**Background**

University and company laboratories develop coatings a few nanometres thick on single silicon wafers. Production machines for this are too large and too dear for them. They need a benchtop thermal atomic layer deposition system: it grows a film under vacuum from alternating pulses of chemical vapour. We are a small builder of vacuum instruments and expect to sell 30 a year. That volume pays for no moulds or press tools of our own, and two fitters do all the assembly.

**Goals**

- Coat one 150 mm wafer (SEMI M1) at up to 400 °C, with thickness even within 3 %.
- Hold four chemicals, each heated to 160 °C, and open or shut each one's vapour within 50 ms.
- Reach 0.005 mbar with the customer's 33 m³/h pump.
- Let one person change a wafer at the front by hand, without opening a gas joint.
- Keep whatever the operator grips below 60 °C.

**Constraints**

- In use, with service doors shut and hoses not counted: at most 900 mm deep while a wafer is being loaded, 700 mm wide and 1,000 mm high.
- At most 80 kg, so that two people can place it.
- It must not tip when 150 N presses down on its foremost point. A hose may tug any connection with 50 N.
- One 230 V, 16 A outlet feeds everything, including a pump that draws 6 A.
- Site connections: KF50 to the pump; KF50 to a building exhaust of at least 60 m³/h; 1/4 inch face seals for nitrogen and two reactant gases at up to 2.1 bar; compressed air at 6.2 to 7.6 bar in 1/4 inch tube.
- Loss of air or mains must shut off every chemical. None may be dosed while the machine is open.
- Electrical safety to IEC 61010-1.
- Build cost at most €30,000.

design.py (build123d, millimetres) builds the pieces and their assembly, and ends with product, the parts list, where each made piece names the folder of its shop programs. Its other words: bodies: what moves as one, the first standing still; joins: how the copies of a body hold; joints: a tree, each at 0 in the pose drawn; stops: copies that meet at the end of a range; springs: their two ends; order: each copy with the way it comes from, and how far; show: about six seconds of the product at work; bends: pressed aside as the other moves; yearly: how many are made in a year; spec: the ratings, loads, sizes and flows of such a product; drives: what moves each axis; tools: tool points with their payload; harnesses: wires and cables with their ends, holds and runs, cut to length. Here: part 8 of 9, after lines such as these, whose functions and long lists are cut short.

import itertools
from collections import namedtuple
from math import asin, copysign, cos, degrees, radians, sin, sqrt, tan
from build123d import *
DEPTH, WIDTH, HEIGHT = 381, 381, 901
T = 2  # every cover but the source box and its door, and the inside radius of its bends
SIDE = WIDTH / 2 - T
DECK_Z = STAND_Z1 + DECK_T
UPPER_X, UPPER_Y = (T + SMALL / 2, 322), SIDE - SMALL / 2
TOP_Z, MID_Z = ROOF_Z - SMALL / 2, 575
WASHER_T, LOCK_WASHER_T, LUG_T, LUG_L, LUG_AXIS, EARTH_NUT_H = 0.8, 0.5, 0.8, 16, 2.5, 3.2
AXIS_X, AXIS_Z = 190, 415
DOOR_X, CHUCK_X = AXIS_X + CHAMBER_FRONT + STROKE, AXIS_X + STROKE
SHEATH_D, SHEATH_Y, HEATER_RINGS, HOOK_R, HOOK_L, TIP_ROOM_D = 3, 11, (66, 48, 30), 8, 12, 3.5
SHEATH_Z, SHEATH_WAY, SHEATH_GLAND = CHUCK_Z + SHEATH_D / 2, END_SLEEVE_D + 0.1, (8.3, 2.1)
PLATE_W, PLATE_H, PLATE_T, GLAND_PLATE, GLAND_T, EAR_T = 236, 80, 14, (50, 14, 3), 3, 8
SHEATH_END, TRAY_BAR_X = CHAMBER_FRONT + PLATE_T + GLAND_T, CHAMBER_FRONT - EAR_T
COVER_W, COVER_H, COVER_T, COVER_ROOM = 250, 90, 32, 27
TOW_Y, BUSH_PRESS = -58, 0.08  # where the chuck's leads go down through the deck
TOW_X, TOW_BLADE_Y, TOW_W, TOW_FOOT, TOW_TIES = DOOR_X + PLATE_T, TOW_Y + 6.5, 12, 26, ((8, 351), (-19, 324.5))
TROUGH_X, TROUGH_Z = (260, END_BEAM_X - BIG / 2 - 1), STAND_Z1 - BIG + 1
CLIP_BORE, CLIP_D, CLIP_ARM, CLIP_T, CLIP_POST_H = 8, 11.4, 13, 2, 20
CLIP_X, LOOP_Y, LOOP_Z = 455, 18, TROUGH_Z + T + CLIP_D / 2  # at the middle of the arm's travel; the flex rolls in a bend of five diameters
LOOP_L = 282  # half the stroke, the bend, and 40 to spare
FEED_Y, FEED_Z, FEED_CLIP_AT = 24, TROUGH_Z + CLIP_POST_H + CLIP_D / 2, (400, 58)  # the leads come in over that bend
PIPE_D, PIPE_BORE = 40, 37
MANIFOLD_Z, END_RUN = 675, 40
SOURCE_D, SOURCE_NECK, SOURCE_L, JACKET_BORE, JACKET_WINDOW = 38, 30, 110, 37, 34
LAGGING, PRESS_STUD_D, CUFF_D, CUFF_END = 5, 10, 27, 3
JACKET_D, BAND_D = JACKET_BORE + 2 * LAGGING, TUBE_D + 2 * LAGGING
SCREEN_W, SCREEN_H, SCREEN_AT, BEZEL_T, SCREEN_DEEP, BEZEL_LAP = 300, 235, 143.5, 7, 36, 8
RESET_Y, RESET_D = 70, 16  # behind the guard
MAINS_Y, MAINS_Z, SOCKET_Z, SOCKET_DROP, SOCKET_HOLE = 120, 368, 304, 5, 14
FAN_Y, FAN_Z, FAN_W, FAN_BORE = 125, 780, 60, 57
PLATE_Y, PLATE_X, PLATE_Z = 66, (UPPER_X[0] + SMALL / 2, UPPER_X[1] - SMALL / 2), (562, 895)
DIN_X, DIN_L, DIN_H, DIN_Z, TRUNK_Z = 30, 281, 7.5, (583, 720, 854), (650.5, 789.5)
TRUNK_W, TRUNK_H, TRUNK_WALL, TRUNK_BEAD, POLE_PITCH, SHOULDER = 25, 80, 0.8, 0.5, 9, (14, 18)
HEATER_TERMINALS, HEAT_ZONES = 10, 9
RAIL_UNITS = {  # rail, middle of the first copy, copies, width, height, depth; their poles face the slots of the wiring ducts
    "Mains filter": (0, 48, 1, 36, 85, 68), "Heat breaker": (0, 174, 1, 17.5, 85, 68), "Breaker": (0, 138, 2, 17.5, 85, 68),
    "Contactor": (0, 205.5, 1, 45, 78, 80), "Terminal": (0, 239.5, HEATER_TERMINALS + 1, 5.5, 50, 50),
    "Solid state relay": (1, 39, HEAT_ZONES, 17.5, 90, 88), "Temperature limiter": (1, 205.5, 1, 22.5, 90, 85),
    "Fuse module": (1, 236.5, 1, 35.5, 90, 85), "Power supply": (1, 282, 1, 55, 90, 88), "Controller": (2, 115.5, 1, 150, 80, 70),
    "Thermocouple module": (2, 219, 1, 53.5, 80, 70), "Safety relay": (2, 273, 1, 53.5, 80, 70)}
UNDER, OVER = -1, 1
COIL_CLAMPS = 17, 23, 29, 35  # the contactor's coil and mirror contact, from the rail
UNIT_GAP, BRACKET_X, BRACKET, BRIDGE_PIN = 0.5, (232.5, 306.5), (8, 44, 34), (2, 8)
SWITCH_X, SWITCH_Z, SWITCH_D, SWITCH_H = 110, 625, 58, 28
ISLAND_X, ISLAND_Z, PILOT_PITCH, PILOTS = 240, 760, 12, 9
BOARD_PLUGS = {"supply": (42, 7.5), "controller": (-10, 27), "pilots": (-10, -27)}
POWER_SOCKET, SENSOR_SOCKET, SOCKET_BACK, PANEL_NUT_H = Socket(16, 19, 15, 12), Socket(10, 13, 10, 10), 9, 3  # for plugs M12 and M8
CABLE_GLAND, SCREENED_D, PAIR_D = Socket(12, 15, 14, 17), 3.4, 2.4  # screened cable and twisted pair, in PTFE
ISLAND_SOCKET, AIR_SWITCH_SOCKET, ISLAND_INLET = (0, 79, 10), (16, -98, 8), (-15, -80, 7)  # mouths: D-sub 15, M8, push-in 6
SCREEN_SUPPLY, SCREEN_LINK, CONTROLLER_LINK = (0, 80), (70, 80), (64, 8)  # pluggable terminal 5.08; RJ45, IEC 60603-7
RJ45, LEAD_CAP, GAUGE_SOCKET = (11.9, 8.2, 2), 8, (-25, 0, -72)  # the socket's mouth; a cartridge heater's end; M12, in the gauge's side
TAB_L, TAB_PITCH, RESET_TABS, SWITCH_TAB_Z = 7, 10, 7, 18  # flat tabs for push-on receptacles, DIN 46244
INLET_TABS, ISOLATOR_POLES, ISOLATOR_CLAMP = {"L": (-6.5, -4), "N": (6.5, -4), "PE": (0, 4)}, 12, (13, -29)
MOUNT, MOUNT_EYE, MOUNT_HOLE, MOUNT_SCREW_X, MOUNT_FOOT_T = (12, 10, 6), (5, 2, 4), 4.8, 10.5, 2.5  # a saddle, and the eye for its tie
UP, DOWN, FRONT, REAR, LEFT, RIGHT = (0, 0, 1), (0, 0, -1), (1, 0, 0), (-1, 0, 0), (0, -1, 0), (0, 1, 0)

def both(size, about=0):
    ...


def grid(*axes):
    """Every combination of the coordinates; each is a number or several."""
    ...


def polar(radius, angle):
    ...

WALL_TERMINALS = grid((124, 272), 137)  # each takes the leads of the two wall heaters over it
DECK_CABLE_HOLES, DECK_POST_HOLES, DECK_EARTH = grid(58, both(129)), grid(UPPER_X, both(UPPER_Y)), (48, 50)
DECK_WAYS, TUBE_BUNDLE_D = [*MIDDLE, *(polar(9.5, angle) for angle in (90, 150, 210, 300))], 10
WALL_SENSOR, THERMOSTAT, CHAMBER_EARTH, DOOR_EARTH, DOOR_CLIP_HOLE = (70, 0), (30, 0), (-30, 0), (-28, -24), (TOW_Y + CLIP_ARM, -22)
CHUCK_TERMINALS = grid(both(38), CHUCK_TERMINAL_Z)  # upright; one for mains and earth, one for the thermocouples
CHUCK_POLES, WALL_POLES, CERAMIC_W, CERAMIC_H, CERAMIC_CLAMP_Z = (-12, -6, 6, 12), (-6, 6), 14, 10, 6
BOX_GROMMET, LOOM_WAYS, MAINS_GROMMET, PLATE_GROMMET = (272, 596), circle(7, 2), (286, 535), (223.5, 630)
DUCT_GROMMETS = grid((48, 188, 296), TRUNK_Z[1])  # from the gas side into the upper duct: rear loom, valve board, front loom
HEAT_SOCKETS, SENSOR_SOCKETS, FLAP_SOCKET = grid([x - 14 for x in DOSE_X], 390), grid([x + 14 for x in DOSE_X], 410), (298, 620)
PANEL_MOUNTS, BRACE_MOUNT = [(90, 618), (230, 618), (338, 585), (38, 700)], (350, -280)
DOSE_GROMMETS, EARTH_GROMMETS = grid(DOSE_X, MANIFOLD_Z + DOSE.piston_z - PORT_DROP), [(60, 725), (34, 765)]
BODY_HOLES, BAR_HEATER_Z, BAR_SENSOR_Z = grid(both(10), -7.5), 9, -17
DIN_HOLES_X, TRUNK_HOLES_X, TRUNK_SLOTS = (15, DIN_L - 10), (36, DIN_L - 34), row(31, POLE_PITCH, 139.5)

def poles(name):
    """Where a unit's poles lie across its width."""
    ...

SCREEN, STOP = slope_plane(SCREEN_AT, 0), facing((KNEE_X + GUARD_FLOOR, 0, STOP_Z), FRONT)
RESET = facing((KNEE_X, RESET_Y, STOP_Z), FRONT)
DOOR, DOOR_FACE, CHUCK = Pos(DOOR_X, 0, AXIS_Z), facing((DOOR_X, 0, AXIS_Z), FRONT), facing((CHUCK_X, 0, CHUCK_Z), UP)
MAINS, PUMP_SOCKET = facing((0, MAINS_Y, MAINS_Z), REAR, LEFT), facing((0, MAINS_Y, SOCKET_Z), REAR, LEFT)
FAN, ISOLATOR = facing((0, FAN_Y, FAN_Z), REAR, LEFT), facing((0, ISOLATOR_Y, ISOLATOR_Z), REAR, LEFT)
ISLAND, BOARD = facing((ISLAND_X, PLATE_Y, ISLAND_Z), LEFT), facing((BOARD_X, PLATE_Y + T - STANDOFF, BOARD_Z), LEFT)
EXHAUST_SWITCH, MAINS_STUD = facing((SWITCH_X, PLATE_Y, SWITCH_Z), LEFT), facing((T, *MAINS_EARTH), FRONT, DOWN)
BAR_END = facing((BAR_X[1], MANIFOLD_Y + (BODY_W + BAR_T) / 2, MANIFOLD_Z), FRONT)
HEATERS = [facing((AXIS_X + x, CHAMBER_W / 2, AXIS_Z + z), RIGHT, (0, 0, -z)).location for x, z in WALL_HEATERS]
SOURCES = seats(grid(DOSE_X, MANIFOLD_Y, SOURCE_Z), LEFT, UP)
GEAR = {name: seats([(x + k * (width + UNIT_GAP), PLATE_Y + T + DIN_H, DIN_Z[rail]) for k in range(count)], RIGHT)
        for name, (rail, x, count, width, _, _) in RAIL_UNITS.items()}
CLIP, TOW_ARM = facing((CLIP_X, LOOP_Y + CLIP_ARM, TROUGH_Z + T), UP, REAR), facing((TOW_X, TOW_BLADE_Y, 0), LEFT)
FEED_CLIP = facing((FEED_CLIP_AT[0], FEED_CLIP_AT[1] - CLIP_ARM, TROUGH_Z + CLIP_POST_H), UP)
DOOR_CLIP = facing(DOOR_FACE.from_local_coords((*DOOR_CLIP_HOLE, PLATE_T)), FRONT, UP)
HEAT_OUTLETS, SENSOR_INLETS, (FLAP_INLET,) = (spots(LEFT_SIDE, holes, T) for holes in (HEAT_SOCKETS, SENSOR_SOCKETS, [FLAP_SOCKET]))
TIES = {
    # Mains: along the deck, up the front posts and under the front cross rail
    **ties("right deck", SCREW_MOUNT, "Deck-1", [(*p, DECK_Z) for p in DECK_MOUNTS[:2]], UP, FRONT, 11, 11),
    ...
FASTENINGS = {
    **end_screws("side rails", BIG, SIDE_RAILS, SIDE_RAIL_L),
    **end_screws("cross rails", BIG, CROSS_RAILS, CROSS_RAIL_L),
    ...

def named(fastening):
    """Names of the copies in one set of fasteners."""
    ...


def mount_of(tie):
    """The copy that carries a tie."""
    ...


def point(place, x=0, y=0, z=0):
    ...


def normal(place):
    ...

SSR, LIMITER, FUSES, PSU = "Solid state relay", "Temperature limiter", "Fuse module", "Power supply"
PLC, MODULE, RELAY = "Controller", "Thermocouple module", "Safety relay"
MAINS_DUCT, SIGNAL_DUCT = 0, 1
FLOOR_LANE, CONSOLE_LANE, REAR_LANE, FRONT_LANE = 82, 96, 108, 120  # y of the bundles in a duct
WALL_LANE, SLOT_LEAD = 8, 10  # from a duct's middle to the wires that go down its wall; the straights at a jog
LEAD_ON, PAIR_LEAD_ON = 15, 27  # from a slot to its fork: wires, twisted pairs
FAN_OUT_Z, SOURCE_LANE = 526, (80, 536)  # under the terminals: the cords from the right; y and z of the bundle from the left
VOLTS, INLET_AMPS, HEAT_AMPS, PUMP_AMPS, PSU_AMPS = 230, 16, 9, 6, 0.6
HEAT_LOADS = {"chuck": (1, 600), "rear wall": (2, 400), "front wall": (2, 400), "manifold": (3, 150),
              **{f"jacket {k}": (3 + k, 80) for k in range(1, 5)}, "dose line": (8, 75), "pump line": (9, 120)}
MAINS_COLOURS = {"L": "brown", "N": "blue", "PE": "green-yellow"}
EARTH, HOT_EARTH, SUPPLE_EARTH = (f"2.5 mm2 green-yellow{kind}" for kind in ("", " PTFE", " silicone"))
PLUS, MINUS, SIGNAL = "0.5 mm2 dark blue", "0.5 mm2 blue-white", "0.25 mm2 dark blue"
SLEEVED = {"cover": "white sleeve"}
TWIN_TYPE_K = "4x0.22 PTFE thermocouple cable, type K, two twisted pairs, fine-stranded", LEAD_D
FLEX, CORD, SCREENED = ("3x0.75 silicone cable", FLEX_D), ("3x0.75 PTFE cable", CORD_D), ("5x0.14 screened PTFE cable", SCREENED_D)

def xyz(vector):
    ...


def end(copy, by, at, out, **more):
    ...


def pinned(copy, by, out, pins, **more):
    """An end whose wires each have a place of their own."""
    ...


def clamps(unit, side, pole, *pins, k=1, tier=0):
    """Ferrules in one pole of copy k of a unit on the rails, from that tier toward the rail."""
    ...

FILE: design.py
def terminal(load, side, *pins):
    """A terminal's levels are live, neutral and earth; the pump has the last terminal."""
    return clamps("Terminal", side, 0, *pins, k=[*HEAT_LOADS, "pump"].index(load) + 1, tier=list(MAINS_COLOURS).index(pins[0]))


def lug(name):
    """The wire's end in a ring lug."""
    place, point_name = FASTENINGS[name][1][0], name.partition(" lug")[0]
    holder = named(point_name if point_name in FASTENINGS else point_name + " nut")[0]
    return end(holder, "ring M4", point(place, LUG_L, 0, LUG_AXIS), Plane(place).x_dir, drawn=named(name)[0])


def socket_leads(copy, place):
    return end(copy, "lead", point(place, z=-SOCKET_BACK), RIGHT, row=FRONT)


def inline(by, ties, way, **more):
    """One half of a plug pair that lies between two ties."""
    return {"by": by, "at": xyz((tie_at(ties + " 1") + tie_at(ties + " 2")) / 2 + Plane(TIES[ties + " 1"].place).z_dir), "out": way, **more}


def fork(at, along):
    return {"at": xyz(at), "along": along}


def strip(at, along, **more):
    """Where a cable's jacket ends, and its cores go on alone."""
    return {"by": "strip", **fork(at, along), **more}


def tie_at(name, shift=(0, 0, 0)):
    """The middle of the bundle in a tie, or a point so far from it."""
    return Vector(*point(TIES[name].place, z=MOUNT[2] + TIES[name].bundle / 2)) + Vector(shift)


def level(at, **coordinates):
    """A point with some of its coordinates replaced; a tie may stand for it."""
    return [coordinates.get(axis, v) for axis, v in zip("xyz", tie_at(at) if isinstance(at, str) else at)]


def ahead(one, length):
    """A point so far out from an end."""
    return Vector(*one["at"]) + Vector(*one["out"]) * length


def deck_way(bush, k, *heights):
    (x, y), (u, v) = DECK_CABLE_HOLES[bush], DECK_WAYS[k]
    return [(x + u, y + v, z) for z in heights]


def through_panel(x, z, outside=14, inside=28):
    """A corner in the source box and one in the cabinet."""
    return [(x, -WIDTH / 2 - outside, z), (x, inside - SIDE, z)]


def hung(*via, **more):
    """A run that finds its own shape; a number is its free length."""
    return {"via": [v if isinstance(v, (str, int)) else xyz(v) for v in via], **more}


def dressed(*via, **more):
    return hung(*via, dressed=True, **more)


def to_slot(duct, one, aside=0):
    """The corners from a clamp through the nearest slot, to so far short of the duct's middle."""
    (x, y, z), way = one["at"], one["out"][2]
    slot, wall = min((DIN_X + s for s in TRUNK_SLOTS), key=lambda s: abs(s - x)), TRUNK_Z[duct] - way * TRUNK_W / 2
    if abs(slot - x) < 1:
        return [(x, y, TRUNK_Z[duct] - way * aside)]
    y_in = y + (slot - x) / 2  # two wires that share a slot lie one behind the other
    return [(x, y, z + way * SLOT_LEAD), (slot, y_in, wall - way * SLOT_LEAD / 2), (slot, y_in, TRUNK_Z[duct] - way * aside)]


def ducted(duct, lane, ends, toward, aside=0, lead_on=LEAD_ON, feeds=()):
    """A bundle along a duct, with a branch that leans toward that x to each end; the feeds are more forks on it, by name and x."""
    forks, branches = {x: name for name, x in feeds}, {}
    for name, one in ends.items():
        corners = to_slot(duct, one, aside)
        x = corners[-1][0] + copysign(lead_on, toward - corners[-1][0])
        x = next((other for other in forks if abs(other - x) <= POLE_PITCH / 2), x)
        branches.setdefault(x, []).append([name, *corners, forks.setdefault(x, "to " + name)])
    for last, *others in (sorted(forks), sorted(forks, reverse=True)):
        if forks[last] not in dict(feeds) and len(branches[last]) == 1:  # the bundle ends in this branch
            branches[last][0][-1:] = (last, lane, TRUNK_Z[duct]), forks[others[0]]
            del forks[last]
    trunk = [{"via": [forks[x] for x in sorted(forks)], "in": f"Wiring duct-{duct + 1}"}] * (len(forks) > 1)
    return {"ends": ends, "holds": {name: fork((x, lane, TRUNK_Z[duct]), FRONT) for x, name in forks.items()},
            "runs": trunk + [dressed(*via) for ways in branches.values() for via in ways]}


def harness(name, after, *sections, wires=(), cables=()):
    """Sections of ends, holds and runs, with the ties that the runs name."""
    ends, holds = ({key: v for section in sections for key, v in section.get(kind, {}).items()} for kind in ("ends", "holds"))
    runs = [run for section in sections for run in section["runs"]]
    for tie in (v for run in runs for v in run["via"] if isinstance(v, str) and v in TIES):
        holds[tie] = {"tie": mount_of(tie), **fork(tie_at(tie), xyz(Plane(TIES[tie].place).x_dir))}
    return {"name": name, "after": after, "ends": ends, "holds": holds, "runs": runs, "wires": list(wires), "cables": list(cables)}


def single(name, after, one, other, run, **content):
    """A harness without branches; its run goes from a to b."""
    return harness(name, after, {"ends": {"a": one, "b": other}, "runs": [run]}, **content)


def link(name, after, net, size, one, other, *corners):
    """One wire; its size comes with its amps."""
    first, last = (f"{key}.{next(iter(e.get('pins', '1')))}" for key, e in (("a", one), ("b", other)))
    return single(name, after, one, other, dressed("a", *corners, "b"), wires=[[net, first, last, *size]])


def cable(kind, d, one, other, *cores):
    return {"kind": kind, "d": d, "from": one, "to": other, **({"cores": list(cores)} if cores else {})}


def load_cores(load, poles=tuple(MAINS_COLOURS)):
    """Net, pole, colour and amps of the cores to a heater or to the pump."""
    zone, watts = HEAT_LOADS.get(load, (None, PUMP_AMPS * VOLTS))
    nets = {"L": f"ZONE{zone}" if zone else "L_PUMP_ON", "N": "N_HEAT_ON" if zone else "N_PUMP_ON", "PE": "PE"}
    return [(nets[pole], pole, MAINS_COLOURS[pole], round(watts / VOLTS, 2) * (pole != "PE")) for pole in poles]


M12_POWER, BY_POLE = {"L": "1", "N": "3", "PE": "PE"}, {pole: pole for pole in MAINS_COLOURS}  # S-coded, IEC 61076-2-111


def cord(load, one, other, first=BY_POLE, last=BY_POLE, kind=CORD):
    return cable(*kind, one, other, *[[net, first[pole], last[pole], colour, amps] for net, pole, colour, amps in load_cores(load)])


def hot_leads(load, one, other, poles=tuple(MAINS_COLOURS), share=1):
    return [[net, f"{one}.{pole}", f"{other}.{pole}", f"0.75 mm2 {colour} PTFE 600 V", amps * share]
            for net, pole, colour, amps in load_cores(load, poles)]


def type_k(zone, first="+-", last="+-"):
    """The cores of a thermocouple, in the colours of IEC 60584."""
    return [[f"TC_{zone.upper().replace(' ', '_')}_{leg}", a, b, colour] for leg, a, b, colour in zip(("KP", "KN"), first, last, ("green", "white"))]


def thermocouple(zone, one, other, *pins):
    return cable("2x0.22 PTFE thermocouple cable, type K, twisted", PAIR_D, one, other, *type_k(zone, *pins))


def sensor_cores(net, supply="+24V_F4"):
    """A three-wire sensor, on the pins of IEC 60947-5-2."""
    return [[supply, "1", "1", "brown", 0.02], ["GND", "3", "3", "blue", 0.02], [net, "4", "4", "black", 0.01]]


def loose(one, other, size, cores):
    """Cores as single wires."""
    return [[net, f"{one}.{a}", f"{other}.{b}", f"{size} {colour}", *amps] for net, a, b, colour, *amps in cores]


def supply(net, one, other, amps):
    return [[net, one + ".+", other + ".+", PLUS, amps], ["GND", one + ".-", other + ".-", MINUS, amps]]


def contact(net, one, other, size=PLUS, pins="12"):
    """Out from the safety relay to a contact, and back."""
    return [[f"{net}_{way}", f"{one}.{pin}", f"{other}.{pin}", size, 0.01] for way, pin in zip(("TEST", "IN"), pins)]


def last_of(fastening):
    return named(fastening)[-1]


# 230 V 16 A, from the mains inlet, in 2.5 mm2: isolator, filter, then the heat breaker (10 A) and breakers 1 (24 V supply) and 2 (pump), of 6 A.
# Heat, in 1.5 mm2: two poles of the contactor, then relays 1-9 to terminals 1-10, whose neutrals are bridged; on to the heaters in 0.75 mm2
# of PTFE or silicone. The contactor's other two poles feed terminal 11 and the pump socket. The lower duct carries only mains.
# Earth, in 2.5 mm2: from the inlet to its stud on the rear panel, and on to filter, deck and electrics plate, whose rail earths the terminals;
# from the deck to the right panel; from the plate's second stud to chamber, manifold and left panel; from there to hood, source box and its
# door; in the chuck's flex to the loader. The other covers are earthed by their screws. All these seats are masked from paint and anodising.
# 24 V 5 A, from the power supply to the fuse module: F1 (2 A) controller, thermocouple module and screen; F2 (2 A) limiter and safety relay,
# and through that contactor and valve board; F3 (1 A) flow controllers, air switch and fan, at the controller; F4 (1 A) gauge and proximity
# sensors, at the safety relay. The upper duct carries only 24 V and signals.
# Each heated zone's thermocouple runs to the module in type K, plugs included; the chuck's second pair goes to the limiter.
# Safety relay: stop button, limiter and the cut-outs of wall and manifold drop the contactor and both supplies of the valve board, until
# the reset button is touched. The dose and reactant pilots have their supply only while, besides, the loader and the source door are
# shut, the exhaust draws, and the gauge's contact shows less than 10 mbar, which proves the door on its seal. The controller only
# reads these states, and the gauge's signal, over its link to that relay. The line heater and each heating jacket have a thermal fuse.
# Air, 6.2 to 7.6 bar, in PTFE tube: bulkhead, island; pilots 1 pump valve, 2 vent, 3 carrier, 4-5 reactants, 6-9 dose valves.
# The island's pressure switch has a lead of its own to the controller, which runs no recipe without air.
# One more tube leads from the pressure tap in the source box's wall to the exhaust switch, which closes on a draught of 55 m3/h (25 Pa).
# The fan blows room air in over the electrics, and that air leaves over the chamber, into the exhaust duct.
# Wire on the plate is for 105 C, ties are ETFE, braid is PPS, sleeves are silicone on glass.
# Two wires in a clamp on the rails share a twin ferrule.
ON_THE_BENCH, REAR_PANEL_ON, GAS_PLATE_ON, BOX_ON = "Neutral bridge-1", "Vent bulkhead nut-1", "Flow controller plug-3", last_of("source box")


def inlet_tabs(*names):
    """The receptacles are pushed on before the boot is drawn over them."""
    tabs = {name: point(MAINS.location, *INLET_TABS[name], -16 - TAB_L / 2) for name in names}
    return pinned("Mains inlet-1", "spade 6.3", FRONT, tabs, after="Mains inlet-1")


def isolator_clamps(side):
    face, along = ISOLATOR_CLAMP
    return pinned("Isolator-1", "ferrule", (0, 0, side),
                  {pole: point(ISOLATOR.location, x, side * face, along) for pole, x in zip("LN", both(ISOLATOR_POLES / 2))})


def mains_pair(stage):
    return [[pole + stage, f"a.{pole}", f"b.{pole}", f"2.5 mm2 {MAINS_COLOURS[pole]}", INLET_AMPS] for pole in "LN"]


def supply_wires():
    """From the inlet through the isolator to the filter."""
    inlet, line, load = inlet_tabs("L", "N"), isolator_clamps(UNDER), isolator_clamps(OVER)
    mains_filter, rise = clamps("Mains filter", UNDER, 0, "L", "N"), ahead(inlet, 24)
    return [single("Inlet", last_of("isolator"), inlet, line, dressed("a", rise, level(rise, z=400), ahead(line, 20), "b"),
                   wires=mains_pair("_INLET")),
            single("Isolator", REAR_PANEL_ON, load, mains_filter, dressed("a", ahead(load, 13), ahead(mains_filter, 16), "b"),
                   wires=mains_pair("_SWITCHED"))]


def breaker_links(pole, n):
    """One pole: from the filter over the three breakers, and from two of those to the contactor."""
    colour, links = MAINS_COLOURS[pole], []
    chain = {"filter": ("Mains filter", 1), "control": ("Breaker", 1), "pump": ("Breaker", 2), "heat": ("Heat breaker", 1)}
    for before, name in itertools.pairwise(chain):
        one, other = (clamps(unit, OVER, n, pole, k=k, tier=tier) for (unit, k), tier in ((chain[before], 1), (chain[name], 0)))
        aside = (2 * n - 1) * WALL_LANE / 4
        links.append(link(f"Feed {pole}, {name} breaker", ON_THE_BENCH, pole, (f"2.5 mm2 {colour}", INLET_AMPS), one, other,
                          *to_slot(MAINS_DUCT, one, aside), *to_slot(MAINS_DUCT, other, aside)))
    for name, first, amps, drop in (("heat", 0, HEAT_AMPS, 14), ("pump", 2, PUMP_AMPS, 19 + 4 * n)):
        one, other = clamps(chain[name][0], UNDER, n, pole, k=chain[name][1]), clamps("Contactor", UNDER, first + n, str(2 * (first + n + 1)))
        low = ahead(one, drop)
        links.append(link(f"Contactor {pole}, {name}", ON_THE_BENCH, f"{pole}_{name.upper()}", (f"1.5 mm2 {colour}", amps), one, other,
                          low, level(other["at"], z=low.Z)))
    return links


def relay_feed():
    """From the contactor to the nearest relay, and from relay to relay."""
    ends = {"contactor": clamps("Contactor", OVER, 0, "1"), **{f"relay {k}": clamps(SSR, UNDER, 0, "1", k=k) for k in range(HEAT_ZONES, 0, -1)}}
    pairs = list(itertools.pairwise(ends))
    runs = [dressed(a, *to_slot(MAINS_DUCT, ends[a], 2), *to_slot(MAINS_DUCT, ends[b], 2), b) for a, b in pairs]
    amps = [round(sum(watts for zone, watts in HEAT_LOADS.values() if zone <= k) / VOLTS, 1) for k in range(HEAT_ZONES, 0, -1)]
    return harness("Relay feed", ON_THE_BENCH, {"ends": ends, "runs": runs},
                   wires=[["L_HEAT_ON", a + ".1", b + ".1", "1.5 mm2 brown", load] for (a, b), load in zip(pairs, amps)])


def panel_mains():
    """In the lower duct: relays and contactor to the terminals, and breaker 1 to the power supply."""
    ends = {**{f"relay {k}": clamps(SSR, UNDER, 1, "2", k=k, tier=1) for k in range(1, HEAT_ZONES + 1)},
            **{load: terminal(load, OVER, "L") for load in (*HEAT_LOADS, "pump")},
            "contactor": clamps("Contactor", OVER, 2, "5"),
            **{f"supply {pole}": clamps(PSU, UNDER, 3 + n, pole, tier=1) for n, pole in enumerate("LN")}}
    breaker = {f"breaker {pole}": clamps("Breaker", UNDER, n, pole, tier=1) for n, pole in enumerate("LN")}
    slot, runs = DIN_X + TRUNK_SLOTS[10], []
    for n, (name, one) in enumerate(breaker.items()):
        low, y = ahead(one, 13 + 3 * n), 94 + 4 * n
        runs.append(dressed(name, low, (slot, y, low.Z), (slot, y, TRUNK_Z[MAINS_DUCT]), "to breaker"))
    wires = [[net, f"relay {zone}.2", f"{load}.L", "1.5 mm2 brown", amps]
             for load, (zone, _) in HEAT_LOADS.items() for net, _, _, amps in load_cores(load, "L")]
    return harness(
        "Panel mains", ON_THE_BENCH, ducted(MAINS_DUCT, FLOOR_LANE, ends, BRACKET_X[0], feeds=[("to breaker", slot + LEAD_ON)]),
        {"ends": breaker, "runs": runs},
        wires=[*wires, ["L_PUMP_ON", "contactor.5", "pump.L", "1.5 mm2 brown", PUMP_AMPS],
               *[[f"{p}_CONTROL", f"breaker {p}.{p}", f"supply {p}.{p}", f"1 mm2 {MAINS_COLOURS[p]}", PSU_AMPS] for p in "LN"]])


def terminal_links():
    """Both switched neutrals, and the power supply's earth."""
    links = [("Heat neutral", "N_HEAT_ON", ("1.5 mm2 blue", HEAT_AMPS), clamps("Contactor", OVER, 1, "3", tier=1), terminal("chuck", OVER, "N"), 4),
             ("Pump neutral", "N_PUMP_ON", ("1.5 mm2 blue", PUMP_AMPS), clamps("Contactor", OVER, 3, "7"), terminal("pump", OVER, "N"), -4),
             ("Supply earth", "PE", ("1.5 mm2 green-yellow",), clamps(PSU, UNDER, 2, "PE", tier=1), terminal("chuck", OVER, "PE"), -8)]
    return [link(name, ON_THE_BENCH, net, size, one, other, *to_slot(MAINS_DUCT, one, aside), *to_slot(MAINS_DUCT, other, aside)[::-1])
            for name, net, size, one, other, aside in links]

MAINS_WIRING = [*supply_wires(), *breaker_links("L", 0), *breaker_links("N", 1), relay_feed(), panel_mains(), *terminal_links()]


WALLS = "rear wall", "front wall"


def wall_clamps(k, side):
    x, y = WALL_TERMINALS[k - 1]
    return pinned(f"Heater terminal-{k}", "ferrule", (side, 0, 0),
                  {pole: [x + side * CERAMIC_W / 2, y + v, DECK_Z + CERAMIC_CLAMP_Z] for pole, v in zip("LN", WALL_POLES)})


def wall_tail(n):
    """A wall heater's own leads end on the deck below it, so that it can be changed without opening the loom."""
    k = (n + 1) // 2
    heater, clamp = end(f"Wall heater-{n}", "lead", point(HEATERS[n - 1], z=LEAD_CAP), RIGHT, row=FRONT), wall_clamps(k, 2 * k - 3)
    bend = ahead(heater, 8 if n % 2 else 14)
    run = dressed("a", bend, level(ahead(clamp, 20), y=bend.Y), "b", **SLEEVED)
    return single(f"Wall heater {n}", last_of("loader sensor"), heater, clamp, run, wires=hot_leads(WALLS[k - 1], "a", "b", "LN", 0.5))


def chamber_heat():
    """Three cords rise from the service bay, and join the wall heaters' wires. They keep to deck and post, so that the lid can come out."""
    cords, blocks = ("chuck", "pump line", "pump"), {wall + " block": wall_clamps(k, 3 - 2 * k) for k, wall in enumerate(WALLS, 1)}
    terminals = {**{load: terminal(load, UNDER, *MAINS_COLOURS) for load in cords}, **{load: terminal(load, UNDER, "L", "N") for load in WALLS}}
    jacket = end("Pump line jacket-1", "lead", (AXIS_X - PIPE_D / 2 - LAGGING, 0, 284), REAR)
    socket = end("Pump socket-1", "screw", point(PUMP_SOCKET.location, 0, -SOCKET_DROP, -8), FRONT, row=RIGHT, pitch=2)
    ends = {**blocks, **terminals, "jacket": jacket, "socket": socket, "loader": inline("M12 power 3", "chuck cord", REAR, mates="Loader.power")}
    under, arch = tie_at("chuck cord 2").Z, DECK_Z + 26
    gather = [level("right deck 1", x=94, z=DECK_Z + 22), level("right deck 1", x=135), "right deck 1"]
    runs = [dressed("loader", "chuck cord 2", level("chuck cord 2", x=95), *deck_way(1, 1, under, arch), *gather),
            dressed("socket", ahead(socket, 8), *deck_way(1, 2, socket["at"][2], arch + 12), *gather),
            dressed("jacket", ahead(jacket, 27), level("jacket cord 1", x=138), "jacket cord 1", level("jacket cord 1", x=82),
                    *deck_way(1, 3, under, arch + 6), *gather),
            *[dressed(name, ahead(one, 16), level(f"right deck {k}", x=ahead(one, 22).X), f"right deck {k}", **SLEEVED)
              for k, (name, one) in enumerate(blocks.items(), 1)],
            dressed("right deck 1", "right deck 2", level("right post 1", z=tie_at("right deck 2").Z), "right post 1", "right post 2")]
    for load, one in terminals.items():
        z = FAN_OUT_Z + 8 * (load in WALLS)
        runs.append(dressed("right post 2", level("right post 2", z=z), level(one["at"], z=z), load))
    return harness("Chamber heat", GAS_PLATE_ON, {"ends": ends, "runs": runs},
                   wires=[w for wall in WALLS for w in hot_leads(wall, wall, wall + " block", "LN")],
                   cables=[cord("chuck", "chuck", "loader", last=M12_POWER), cord("pump line", "pump line", "jacket"),
                           cord("pump", "pump", "socket")])


JACKETS = [f"jacket {k}" for k in range(1, 5)]


def source_heat():
    """From the jackets' sockets, the manifold and the dose line, under the front cross rail to the terminals."""
    sockets = {f"socket {k}": socket_leads(f"Jacket socket-{k}", place) for k, place in enumerate(HEAT_OUTLETS, 1)}
    terminals = {"manifold": terminal("manifold", UNDER, "L", "N"),
                 **{load: terminal(load, UNDER, *MAINS_COLOURS) for load in (*JACKETS, "dose line")}}
    bar = end("Manifold heater-1", "lead", point(BAR_END.location, 0, BAR_HEATER_Z, LEAD_CAP), FRONT, row=RIGHT)
    band = end("Line heater-1", "lead", (AXIS_X + BAND_D / 2, 0, tie_at("under rail 2").Z), FRONT, row=UP)
    holds = {**{"to " + load: fork((one["at"][0] + 8, *SOURCE_LANE), FRONT) for load, one in terminals.items() if load != "manifold"},
             "to socket 3": fork(level("left deck 2", x=HEAT_SOCKETS[2][0] + 28), FRONT)}
    joins = "left deck 1", "left deck 1", "to socket 3", "left deck 2"
    over_band = level(ahead(bar, 7), z=MANIFOLD_Z + 28)
    runs = [*[dressed(name, level(one["at"], y=tie_at("left deck 1").Y), level("left deck 1", x=one["at"][0] + 12), to, **SLEEVED)
              for (name, one), to in zip(sockets.items(), joins)],
            dressed("left deck 1", "to socket 3", "left deck 2", level("left post 1", z=tie_at("left deck 2").Z), "left post 1", "left post 2",
                    level("left post 2", z=tie_at("under rail 1").Z), "under rail 1", "under rail 2", **SLEEVED),
            dressed("under rail 2", level("under rail 2", y=SOURCE_LANE[0] - 14), (UPPER_X[1] - 8, *SOURCE_LANE), *reversed(list(holds)[:-1])),
            *[dressed("to " + (load if load != "manifold" else JACKETS[0]), level(one["at"], z=SOURCE_LANE[1]), load)
              for load, one in terminals.items()],
            dressed("bar", ahead(bar, 7), over_band, level(over_band, x=PANEL_MOUNTS[2][0]), level("bar heater 1", z=630), "bar heater 1"),
            dressed("bar heater 1", level("bar heater 1", z=565), *through_panel(*MAINS_GROMMET, 16, 24),
                    level("under rail 1", y=-130), "under rail 1", **SLEEVED),
            dressed("band", level("under rail 2", y=0), "under rail 2", **SLEEVED)]
    return harness("Source heat", GAS_PLATE_ON, {"ends": {**sockets, **terminals, "bar": bar, "band": band}, "holds": holds, "runs": runs},
                   wires=[*[w for load, socket in zip(JACKETS, sockets) for w in hot_leads(load, load, socket)],
                          *hot_leads("manifold", "manifold", "bar", "LN"), *hot_leads("dose line", "dose line", "band")])


def jacket_leads(k):
    """A jacket's cord and thermocouple plug in under their own source, so that it comes out for a change of source."""
    load, jacket, keyed = JACKETS[k - 1], f"Source jacket-{k}", "numbered, and each socket lies under its own source"
    cord_end, lead_end = (end(jacket, "lead", point(SOURCES[k - 1], 6 - SOURCE_NECK - SOURCE_L, *polar(JACKET_D / 2, angle)), LEFT)
                          for angle in (70, 110))
    power = end(f"Jacket socket-{k}", "M12 power 3", point(HEAT_OUTLETS[k - 1], z=POWER_SOCKET.mouth), LEFT, keyed=keyed)
    sensor = end(f"Thermocouple socket-{k}", "M8 4", point(SENSOR_INLETS[k - 1], z=SENSOR_SOCKET.mouth), LEFT, keyed=keyed)
    return [single(f"Jacket {k} cord", BOX_ON, cord_end, power, hung("a", 115, "b"), cables=[cord(load, "a", "b", last=M12_POWER, kind=FLEX)]),
            single(f"Jacket {k} thermocouple", BOX_ON, lead_end, sensor, hung("a", 100, "b"), cables=[thermocouple(load, "a", "b", "+-", "12")])]


HEATER_WIRING = [*map(wall_tail, range(1, 5)), chamber_heat(), source_heat(), *[lead for k in range(1, 5) for lead in jacket_leads(k)]]
DOOR_OPEN, DOOR_LANE_X = last_of("door earth"), DOOR_X + COVER_ROOM - 3.5  # the last step before the door's cover goes on; the wires under it


def door_clamps(k, side, pins):
    """Ferrules in one side of a ceramic terminal in the door; each pin has its pole."""
    y, z = CHUCK_TERMINALS[k - 1]
    return pinned(f"Chuck terminal-{k}", "ferrule", (0, side, 0), after=DOOR_OPEN, pins={
        pin: point(DOOR_FACE.location, y + side * CERAMIC_W / 2, z + CHUCK_POLES[n], PLATE_T + CERAMIC_CLAMP_Z) for pin, n in pins.items()})


CHUCK_PAIRS, TWIN_POLES = [*type_k("chuck", "12", "12"), *type_k("limit", "34", "34")], dict(zip("1234", range(4)))
HEATER_POLES = {"N": 2, "L": 3}


def loader_leads():
    """They are clipped into the trough before the deck goes on, and drawn up through its slot to be wired into the open door.

    The earth core is the longest, and goes straight to the door plate.
    """
    clips = {name: {"by": f"Cable clip-{k}", **fork(point(clip.location, 0, CLIP_ARM, CLIP_D / 2), xyz(clip.x_dir))}
             for k, (name, clip) in enumerate((("loop clip", CLIP), ("door clip", DOOR_CLIP), ("feed clip", FEED_CLIP)), 1)}
    top, ring = clips["door clip"]["at"], {**lug("door earth lug"), "after": DOOR_OPEN, "fitted_in_place": True}
    mains, twin = {pole: door_clamps(1, -1, {pole: n}) for pole, n in HEATER_POLES.items()}, door_clamps(2, 1, TWIN_POLES)
    ends = {"power": inline("M12 power 3", "chuck cord", FRONT, mates="Chamber heat.loader"), **mains, "earth": ring, "twin": twin,
            "sensors": inline("M8 4", "chuck lead", FRONT, mates="Rear sensors.chuck"),
            "strip": strip(level(top, z=top[2] + 8), UP, body="loader")}
    grommet, across, behind = {"by": "Trough grommet-1", **fork((TROUGH_X[0] + T / 2, FEED_Y, FEED_Z), FRONT)}, top[2] + 9, ahead(twin, 19)
    arm = {name: {"tie": "Tow arm-1", **fork((TOW_X + u, TOW_Y, z), way)} for name, (u, z), way in zip(("neck", "foot"), TOW_TIES, (UP, FRONT))}
    runs = [hung("power", 22, "chuck cord 1", 125, (296, 130, 305), "loader cord 1", 134, (224, 66, 304), "trough"),
            hung("sensors", 20, "chuck lead 1", 120, "trough"),
            hung("trough", 145, "feed clip", 140, (CLIP_X + 30, 40, LOOP_Z + 9), "loop clip"),
            hung("loop clip", LOOP_L, (CLIP_X - 50, -18, LOOP_Z), (CLIP_X + 10, TOW_Y + 4, LOOP_Z),
                 "foot", 43, "neck", 42, "door clip", cover="braid"),
            hung("door clip", 8, "strip"), *[dressed("strip", ahead(one, 18), pole) for pole, one in mains.items()],
            dressed("strip", level(top, z=across + 15), level(top, y=TOW_Y + 11, z=across + 15), level(top, y=TOW_Y + 11, z=across - 1),
                    level(ahead(ring, 12), x=top[0], z=across - 1), ahead(ring, 12), "earth"),
            dressed("strip", level(top, z=across + 8), (DOOR_LANE_X, TOW_Y + 8, across + 8), (DOOR_LANE_X, TOW_Y + 10, across - 1),
                    level(behind, x=DOOR_LANE_X, z=across - 1), behind, "twin")]
    cores = [[net, "strip." + pole, f"{pole}.{pole}" if pole in mains else "earth.1", f"0.75 mm2 {colour} silicone", amps]
             for net, pole, colour, amps in load_cores("chuck")]
    return harness("Loader", mount_of("air main 2"), {"ends": ends, "holds": {**clips, **arm, "trough": grommet}, "runs": runs},
                   wires=[*cores, *loose("strip", "twin", "0.22 mm2 PTFE", CHUCK_PAIRS)],
                   cables=[cord("chuck", "power", "strip", M12_POWER, kind=FLEX),
                           cable(*TWIN_TYPE_K, "sensors", "strip", *CHUCK_PAIRS)])


def chuck_tails():
    """Under the door's cover: the leads of heater and thermocouple, to the terminals."""
    tails = {pole: end("Chuck heater-1", "lead", (CHUCK_X + SHEATH_END, y, SHEATH_Z), FRONT) for pole, y in zip(HEATER_POLES, both(SHEATH_Y))}
    probe, twin = end("Chuck thermocouple-1", "lead", (CHUCK_X + SHEATH_END, 0, SHEATH_Z), FRONT, row=RIGHT), door_clamps(2, -1, TWIN_POLES)
    leads = [single("Chuck thermocouple", DOOR_OPEN, probe, twin, dressed("a", level(probe["at"], x=DOOR_LANE_X), ahead(twin, 18), "b"),
                    wires=loose("a", "b", "0.22 mm2 PTFE", CHUCK_PAIRS))]
    for net, pole, colour, amps in load_cores("chuck", HEATER_POLES):
        clamp, bend = door_clamps(1, 1, {pole: HEATER_POLES[pole]}), level(tails[pole]["at"], x=DOOR_LANE_X)
        leads.append(link("Chuck heater " + pole, DOOR_OPEN, net, (f"0.75 mm2 {colour} PTFE 600 V", amps), tails[pole], clamp,
                          bend, level(clamp["at"], y=bend[1])))
    return leads


LOADER_WIRING = [loader_leads(), *chuck_tails()]


def bond(name, after, one, other, *corners, size=HOT_EARTH):
    """An earth wire, which leaves each end straight."""
    first, last = (ahead(e, 12 if "drawn" in e else 24) for e in (one, other))
    return link(name + " earth", after, "PE", (size,), one, other, first, *corners, last)


def strap(name, after, one, other, *way):
    """A supple earth wire to a door, or to a cover that is wired while it is held off."""
    return single(name + " earth", after, lug(one), lug(other), hung("a", *way, "b"), wires=[["PE", "a.1", "b.1", SUPPLE_EARTH]])


def left_bonds():
    """From the plate along the rear cross rail and post, and out under the hood to manifold and left panel."""
    ends = {"plate a": lug("bonds lug 1"), "plate b": lug("bonds lug 2"), "manifold": lug("manifold earth lug"), "panel": lug("left earth lug 1")}
    corner = level("bond rail 2", y=30)
    runs = [*[dressed(name, ahead(ends[name], 8), level(ahead(ends[name], 16), y=36), corner, "bond rail 2") for name in ("plate a", "plate b")],
            dressed("bond rail 2", "bond rail 1", level("bond rail 1", y=-140), level("bond post 2", x=28, z=MID_Z - 16),
                    level("bond post 2", x=28, z=MID_Z + 14), level("bond post 2", z=MID_Z + 30), "bond post 2", "bond post 1"),
            *[dressed(name, ahead(ends[name], 14), *through_panel(x, z), level("bond post 1", z=z - 8), "bond post 1")
              for name, (x, z) in zip(("manifold", "panel"), EARTH_GROMMETS)]]
    return harness("Left earths", GAS_PLATE_ON, {"ends": ends, "runs": runs},
                   wires=[["PE", "plate a.1", "manifold.1", HOT_EARTH], ["PE", "plate b.1", "panel.1", HOT_EARTH]])


EARTH_WIRING = [
    link("Inlet earth", last_of("isolator"), "PE", (HOT_EARTH,), inlet_tabs("PE"), lug("mains earth lug 1"),
         (39, MAINS_Y, MAINS_Z + 4), (36, MAINS_Y - 6, MAINS_Z + 18), ahead(lug("mains earth lug 1"), 8)),
    bond("Filter", REAR_PANEL_ON, lug("mains bonds lug 1"), clamps("Mains filter", UNDER, 2, "PE", tier=1), (12, 107, 485), size=EARTH),
    bond("Plate", REAR_PANEL_ON, lug("mains bonds lug 2"), lug("plate earth lug 1"), (14, 70, 490), size=EARTH),
    bond("Deck", REAR_PANEL_ON, lug("mains bonds lug 3"), lug("deck earth lug"), (14, DECK_EARTH[1], 400), size=EARTH),
    bond("Chamber", REAR_PANEL_ON, lug("chamber earth lug"), lug("bonds lug 3"),
         (52, CHAMBER_EARTH[0], 448), (52, CHAMBER_EARTH[0], 552), (100, 20, 552)),
    left_bonds(),
    bond("Source box", BOX_ON, lug("box earth lug 1"), lug("left earth lug 3"),
         (38, -290, 656), (38, -215, 690), level("box bond 1", z=690), "box bond 1", level("box bond 1", z=735)),
    strap("Source door", last_of("door rivets"), "hinge earth lug 1", "flap earth lug 1", 185),
    strap("Hood", BOX_ON, "left earth lug 2", "hood earth lug 1", 280, (190, -208, 800), (230, -255, 808), (200, -298, 815)),
    strap("Right panel", last_of("exhaust"), "panel earth lug", "right earth lug 1", 290, (270, 176, 400)),
]


CODED = "by the coding pins of the pluggable terminals"


def panel_control():
    """In the upper duct: 24 V, the relays' inputs and the links; and through the plate to valve board, switches and contactor."""
    heat = [[f"{kind}{k}" for k in range(3 * n + 1, 3 * n + 4) for kind in "QM"] for n in range(3)]
    valves = [f"V{k}" for k in range(1, PILOTS + 1)] + ["L+", "M"]
    fed = {"controller": ("F1", 0.45, clamps(PLC, UNDER, 15, *"+-")), "module": ("F1", 0.1, clamps(MODULE, UNDER, 0, *"+-")),
           "limiter": ("F2", 0.1, clamps(LIMITER, OVER, 1, *"+-")), "safety": ("F2", 1, clamps(RELAY, UNDER, 3, *"+-")),
           "field": ("F3", 0.6, clamps(PLC, UNDER, 15, *"+-", tier=4)), "sensors": ("F4", 0.1, clamps(RELAY, UNDER, 3, *"+-", tier=2))}
    outlets = dict(zip(fed, ((0, 0), (0, 2), (1, 0), (1, 2), (2, 0), (2, 2))))  # pole and tier
    in_duct = {
        "supply": clamps(PSU, OVER, 2, *"+-"), "fuses": clamps(FUSES, OVER, 3, *"+-"), **{name: one for name, (_, _, one) in fed.items()},
        **{"fuse " + name: clamps(FUSES, OVER, pole, *"+-", tier=tier) for name, (pole, tier) in outlets.items()},
        **{f"relay {k}": clamps(SSR, OVER, 1, "A1", "A2", k=k) for k in range(1, HEAT_ZONES + 1)},
        **{f"heat {n + 1}": clamps(PLC, UNDER, pole, *heat[n]) for n, pole in enumerate((3, 4, 10))},
        "valves 1": clamps(PLC, UNDER, 11, *valves[:6]), "valves 2": clamps(PLC, UNDER, 12, *valves[6:]), "air in": clamps(PLC, UNDER, 13, *"134"),
        "module port": clamps(PLC, UNDER, 14, *"AB"), "module link": clamps(MODULE, UNDER, 0, *"AB", tier=4),
        "safety port": clamps(PLC, UNDER, 14, *"AB", tier=4), "safety link": clamps(RELAY, UNDER, 2, *"AB", tier=6),
        "limit contact": clamps(LIMITER, OVER, 2, *"12"), "limit in": clamps(RELAY, UNDER, 3, *"12", tier=4),
        "exhaust in": clamps(RELAY, UNDER, 3, *"12", tier=6),
        "valve supply": clamps(RELAY, UNDER, 4, *"123"), "coil out": clamps(RELAY, UNDER, 4, "A1", "A2", "21", "22", tier=4)}
    coil = pinned("Contactor-1", "ferrule", UP, {pin: point(GEAR["Contactor"][0], poles("Contactor")[4], -RAIL_UNITS["Contactor"][4] / 2, z)
                                                 for pin, z in zip(("A1", "A2", "21", "22"), COIL_CLAMPS)})
    switch = pinned("Exhaust switch-1", "spade 6.3", UP,
                    {pin: point(EXHAUST_SWITCH.location, x, (SWITCH_D + TAB_L) / 2, SWITCH_TAB_Z) for pin, x in zip("12", both(TAB_PITCH / 2))})
    air = end("Pilot island-1", "M8 3", point(ISLAND.location, *AIR_SWITCH_SOCKET), DOWN)
    (x, z), (coil_x, coil_z), y = DUCT_GROMMETS[1], PLATE_GROMMET, tie_at("plate 3").Y
    plugs = {ref: point(BOARD.location, *BOARD_PLUGS[name], 42) for ref, name in (("J1", "supply"), ("J2", "controller"))}
    behind = {
        "ends": {"coil": coil, "exhaust": switch, "air": air, **{ref: {"board": "Valve board-1", "ref": ref, "keyed": CODED} for ref in plugs}},
        "holds": {"behind": fork((x, PLATE_Y + 2 * T, z), RIGHT)},
        "runs": [dressed("through", (x, FLOOR_LANE, z), "behind"), dressed("behind", level("plate 1", z=z), "plate 1"),
                 *[dressed("plate 1", level("plate 1", z=at[2] - 4), level(at, x=x - 6), at, ref) for ref, at in plugs.items()],
                 dressed("behind", level("plate 2", z=z), "plate 2", "plate 3"),
                 dressed("plate 3", (x, y, 670), level(ahead(switch, 20), x=150), ahead(switch, 20), "exhaust"),
                 dressed("plate 3", (x, y, ahead(air, 48).Z), ahead(air, 48), "air"),
                 dressed("plate 3", (x, y, 660), (coil_x, y - 6, coil_z), (coil_x, PLATE_Y + 12, coil_z), ahead(coil, 11), "coil")]}
    wires = [
        ["+24V_IN", "supply.+", "fuses.+", "0.75 mm2 dark blue", 5], ["GND", "supply.-", "fuses.-", "0.75 mm2 blue-white", 5],
        *[w for name, (fuse, amps, _) in fed.items() for w in supply("+24V_" + fuse, "fuse " + name, name, amps)],
        *[[net, f"heat {(k + 2) // 3}.{kind}{k}", f"relay {k}.{pin}", f"0.25 mm2 {colour}", 0.015] for k in range(1, HEAT_ZONES + 1)
          for net, kind, pin, colour in ((f"HEAT{k}", "Q", "A1", "dark blue"), ("GND", "M", "A2", "blue-white"))],
        *[[net, f"valves {1 + (k > 6)}.{pin}", f"J2.{k}", SIGNAL if net != "GND" else "0.25 mm2 blue-white", 0.01]
          for k, (pin, net) in enumerate(zip(valves, [f"IN{n}" for n in range(1, PILOTS + 1)] + ["+24V", "GND"]), 1)],
        *[[net, f"valve supply.{k}", f"J1.{k}", size, amps]
          for k, (net, size, amps) in enumerate((("CHAIN", PLUS, 0.3), ("GND", MINUS, 0.7), ("PERMIT", PLUS, 0.4)), 1)],
        ["COIL", "coil out.A1", "coil.A1", PLUS + " PTFE 600 V", 0.17], ["GND", "coil out.A2", "coil.A2", MINUS + " PTFE 600 V", 0.17],
        *contact("MIRROR", "coil out", "coil", PLUS + " PTFE 600 V", ("21", "22")),
        *contact("LIMIT", "limit in", "limit contact"), *contact("EXHAUST", "exhaust in", "exhaust")]
    links = [cable("2x0.22 PTFE cable, twisted pair", PAIR_D, unit + " port", unit + " link",
                   *[[f"{unit.upper()}_{pin}", pin, pin, colour] for pin, colour in (("A", "white"), ("B", "brown"))])
             for unit in ("module", "safety")]
    duct = ducted(SIGNAL_DUCT, FLOOR_LANE, in_duct, x + LEAD_ON, WALL_LANE, feeds=[("through", x + LEAD_ON)])
    return harness("Panel control", last_of("exhaust switch"), duct, behind, wires=wires,
                   cables=[*links, cable("3x0.14 PTFE cable", PAIR_D, "air in", "air", *sensor_cores("AIR", "+24V_F3"))])


def pilot_lead():
    island = end("Pilot island-1", "D-sub 15", point(ISLAND.location, *ISLAND_SOCKET), UP, row=FRONT, exit=LEFT)
    board = point(BOARD.location, *BOARD_PLUGS["pilots"], 58)
    nets = [(f"OUT{k}", 0.04) for k in range(1, PILOTS + 1)] + [("+24V", 0.13), ("DOSE", 0.25)]
    return single("Pilots", last_of("exhaust switch"), {"board": "Valve board-1", "ref": "J3", "keyed": CODED}, island,
                  dressed("a", board, level(ahead(island, 20.4), y=board[1]), "b", cover="braid"),
                  wires=[[net, f"a.{k}", f"b.{k}", SIGNAL, amps] for k, (net, amps) in enumerate(nets, 1)])


def fan_lead():
    fan, outlet = end("Fan-1", "lead", (T + 20, FAN_Y - FAN_W / 2, TRUNK_Z[SIGNAL_DUCT] + WALL_LANE), LEFT, row=UP), clamps(PLC, UNDER, 0, *"+-")
    turn = ahead(fan, 9)
    run = dressed("a", *to_slot(SIGNAL_DUCT, outlet, WALL_LANE), level(turn, x=outlet["at"][0]), turn, "b")
    return single("Fan", REAR_PANEL_ON, outlet, fan, run,
                  wires=[["+24V_F3", "a.+", "b.+", "AWG24 red", 0.1], ["GND", "a.-", "b.-", "AWG24 black", 0.1]])


def console_leads():
    """Everything on the console pulls off, so that its panels can come away."""
    after, back = last_of("head left"), -SCREEN.z_dir
    in_duct = {"stop in": clamps(RELAY, UNDER, 5, "11", "12", "21", "22"), "reset in": clamps(RELAY, UNDER, 5, *"12", tier=5),
               "fuse": clamps(FUSES, OVER, 0, *"+-", tier=4)}
    stop_switch = pinned("Stop switch-1", "spade 2.8", REAR,
                         {pin: point(STOP.location, *at, -42 - TAB_L / 2) for pin, at in zip(in_duct["stop in"]["pins"], grid(both(4), both(5)))})
    reset = pinned("Reset button-1", "spade 2.8", REAR,
                   {pin: point(RESET.location, 0, v, -16 - TAB_L / 2) for pin, v in zip("12", both(RESET_TABS / 2))})
    screen = end("Touchscreen-1", "pluggable 5.08 3", point(SCREEN.location, *SCREEN_SUPPLY, -SCREEN_DEEP), back, row=RIGHT)
    mouth, drop = (DIN_X + DIN_L - 3, CONSOLE_LANE, TRUNK_Z[SIGNAL_DUCT]), level("console 2", y=130)
    loom = {"ends": {"stop": stop_switch, "reset": reset, "screen": screen}, "runs": [
        dressed("stop", ahead(stop_switch, 35), level("console 1", y=10), "console 1"),
        dressed("screen", ahead(screen, 45), level("console 1", y=0, z=830), level("console 1", y=0), "console 1"),
        dressed("reset", ahead(reset, 45), level("console 2", y=RESET_Y), "console 2"),
        dressed("console 1", "console 2", drop, level(drop, x=UPPER_X[1] + 6, z=mouth[2] + 30), level(mouth, x=UPPER_X[1] + 6), "mouth")]}
    port = end("Controller-1", "RJ45", point(GEAR[PLC][0], *CONTROLLER_LINK, RAIL_UNITS[PLC][5]), RIGHT, row=UP, exit=FRONT)
    jack = end("Touchscreen-1", "RJ45", point(SCREEN.location, *SCREEN_LINK, -SCREEN_DEEP), back, row=RIGHT)
    return [harness("Console", after, ducted(SIGNAL_DUCT, CONSOLE_LANE, in_duct, mouth[0], lead_on=12.5, feeds=[("mouth", mouth[0])]), loom,
                    wires=[*contact("STOP1", "stop in", "stop", pins=("11", "12")), *contact("STOP2", "stop in", "stop", pins=("21", "22")),
                           *contact("RESET", "reset in", "reset"),
                           ["+24V_F1", "fuse.+", "screen.1", PLUS, 0.5], ["GND", "fuse.-", "screen.2", MINUS, 0.5]]),
            single("Screen link", after, port, jack, hung("a", 157, "link 1", 150, "b"), cables=[cable("Cat6 slim patch cable", 4, "a", "b")])]


CONTROL_WIRING = [panel_control(), pilot_lead(), fan_lead(), *console_leads()]
# Net, pin, clamp, colour of DIN 47100, and amps. A flow controller's D-sub has the usual analogue order; the screens are earthed at the clamps
MFC_CORES = [("+24V_F3", "7", "+", "brown", 0.17), ("GND", "4", "-", "white", 0.17), ("SET{}", "3", "AQ", "green", 0.001),
             ("FLOW{}", "2", "AI", "yellow", 0.001), ("COMMON{}", "8", "AM", "grey", 0.001), ("SCREEN", "9", "FE", "clear", 0)]
GAUGE_CORES = [("PRESSURE", "1", "AI", "white", 0.001), ("+24V_F4", "2", "+", "brown", 0.05), ("GND", "3", "-", "green", 0.05),
               ("VACUUM", "4", "I", "yellow", 0.01), ("GAUGE_COMMON", "5", "AM", "grey", 0.001), ("SCREEN", "8", "FE", "clear", 0)]


def cut_out_tabs(copy, place):
    return pinned(copy, "spade 6.3", normal(place), {pin: point(place, x, 0, 12 + TAB_L / 2) for pin, x in zip("12", both(TAB_PITCH / 2))})
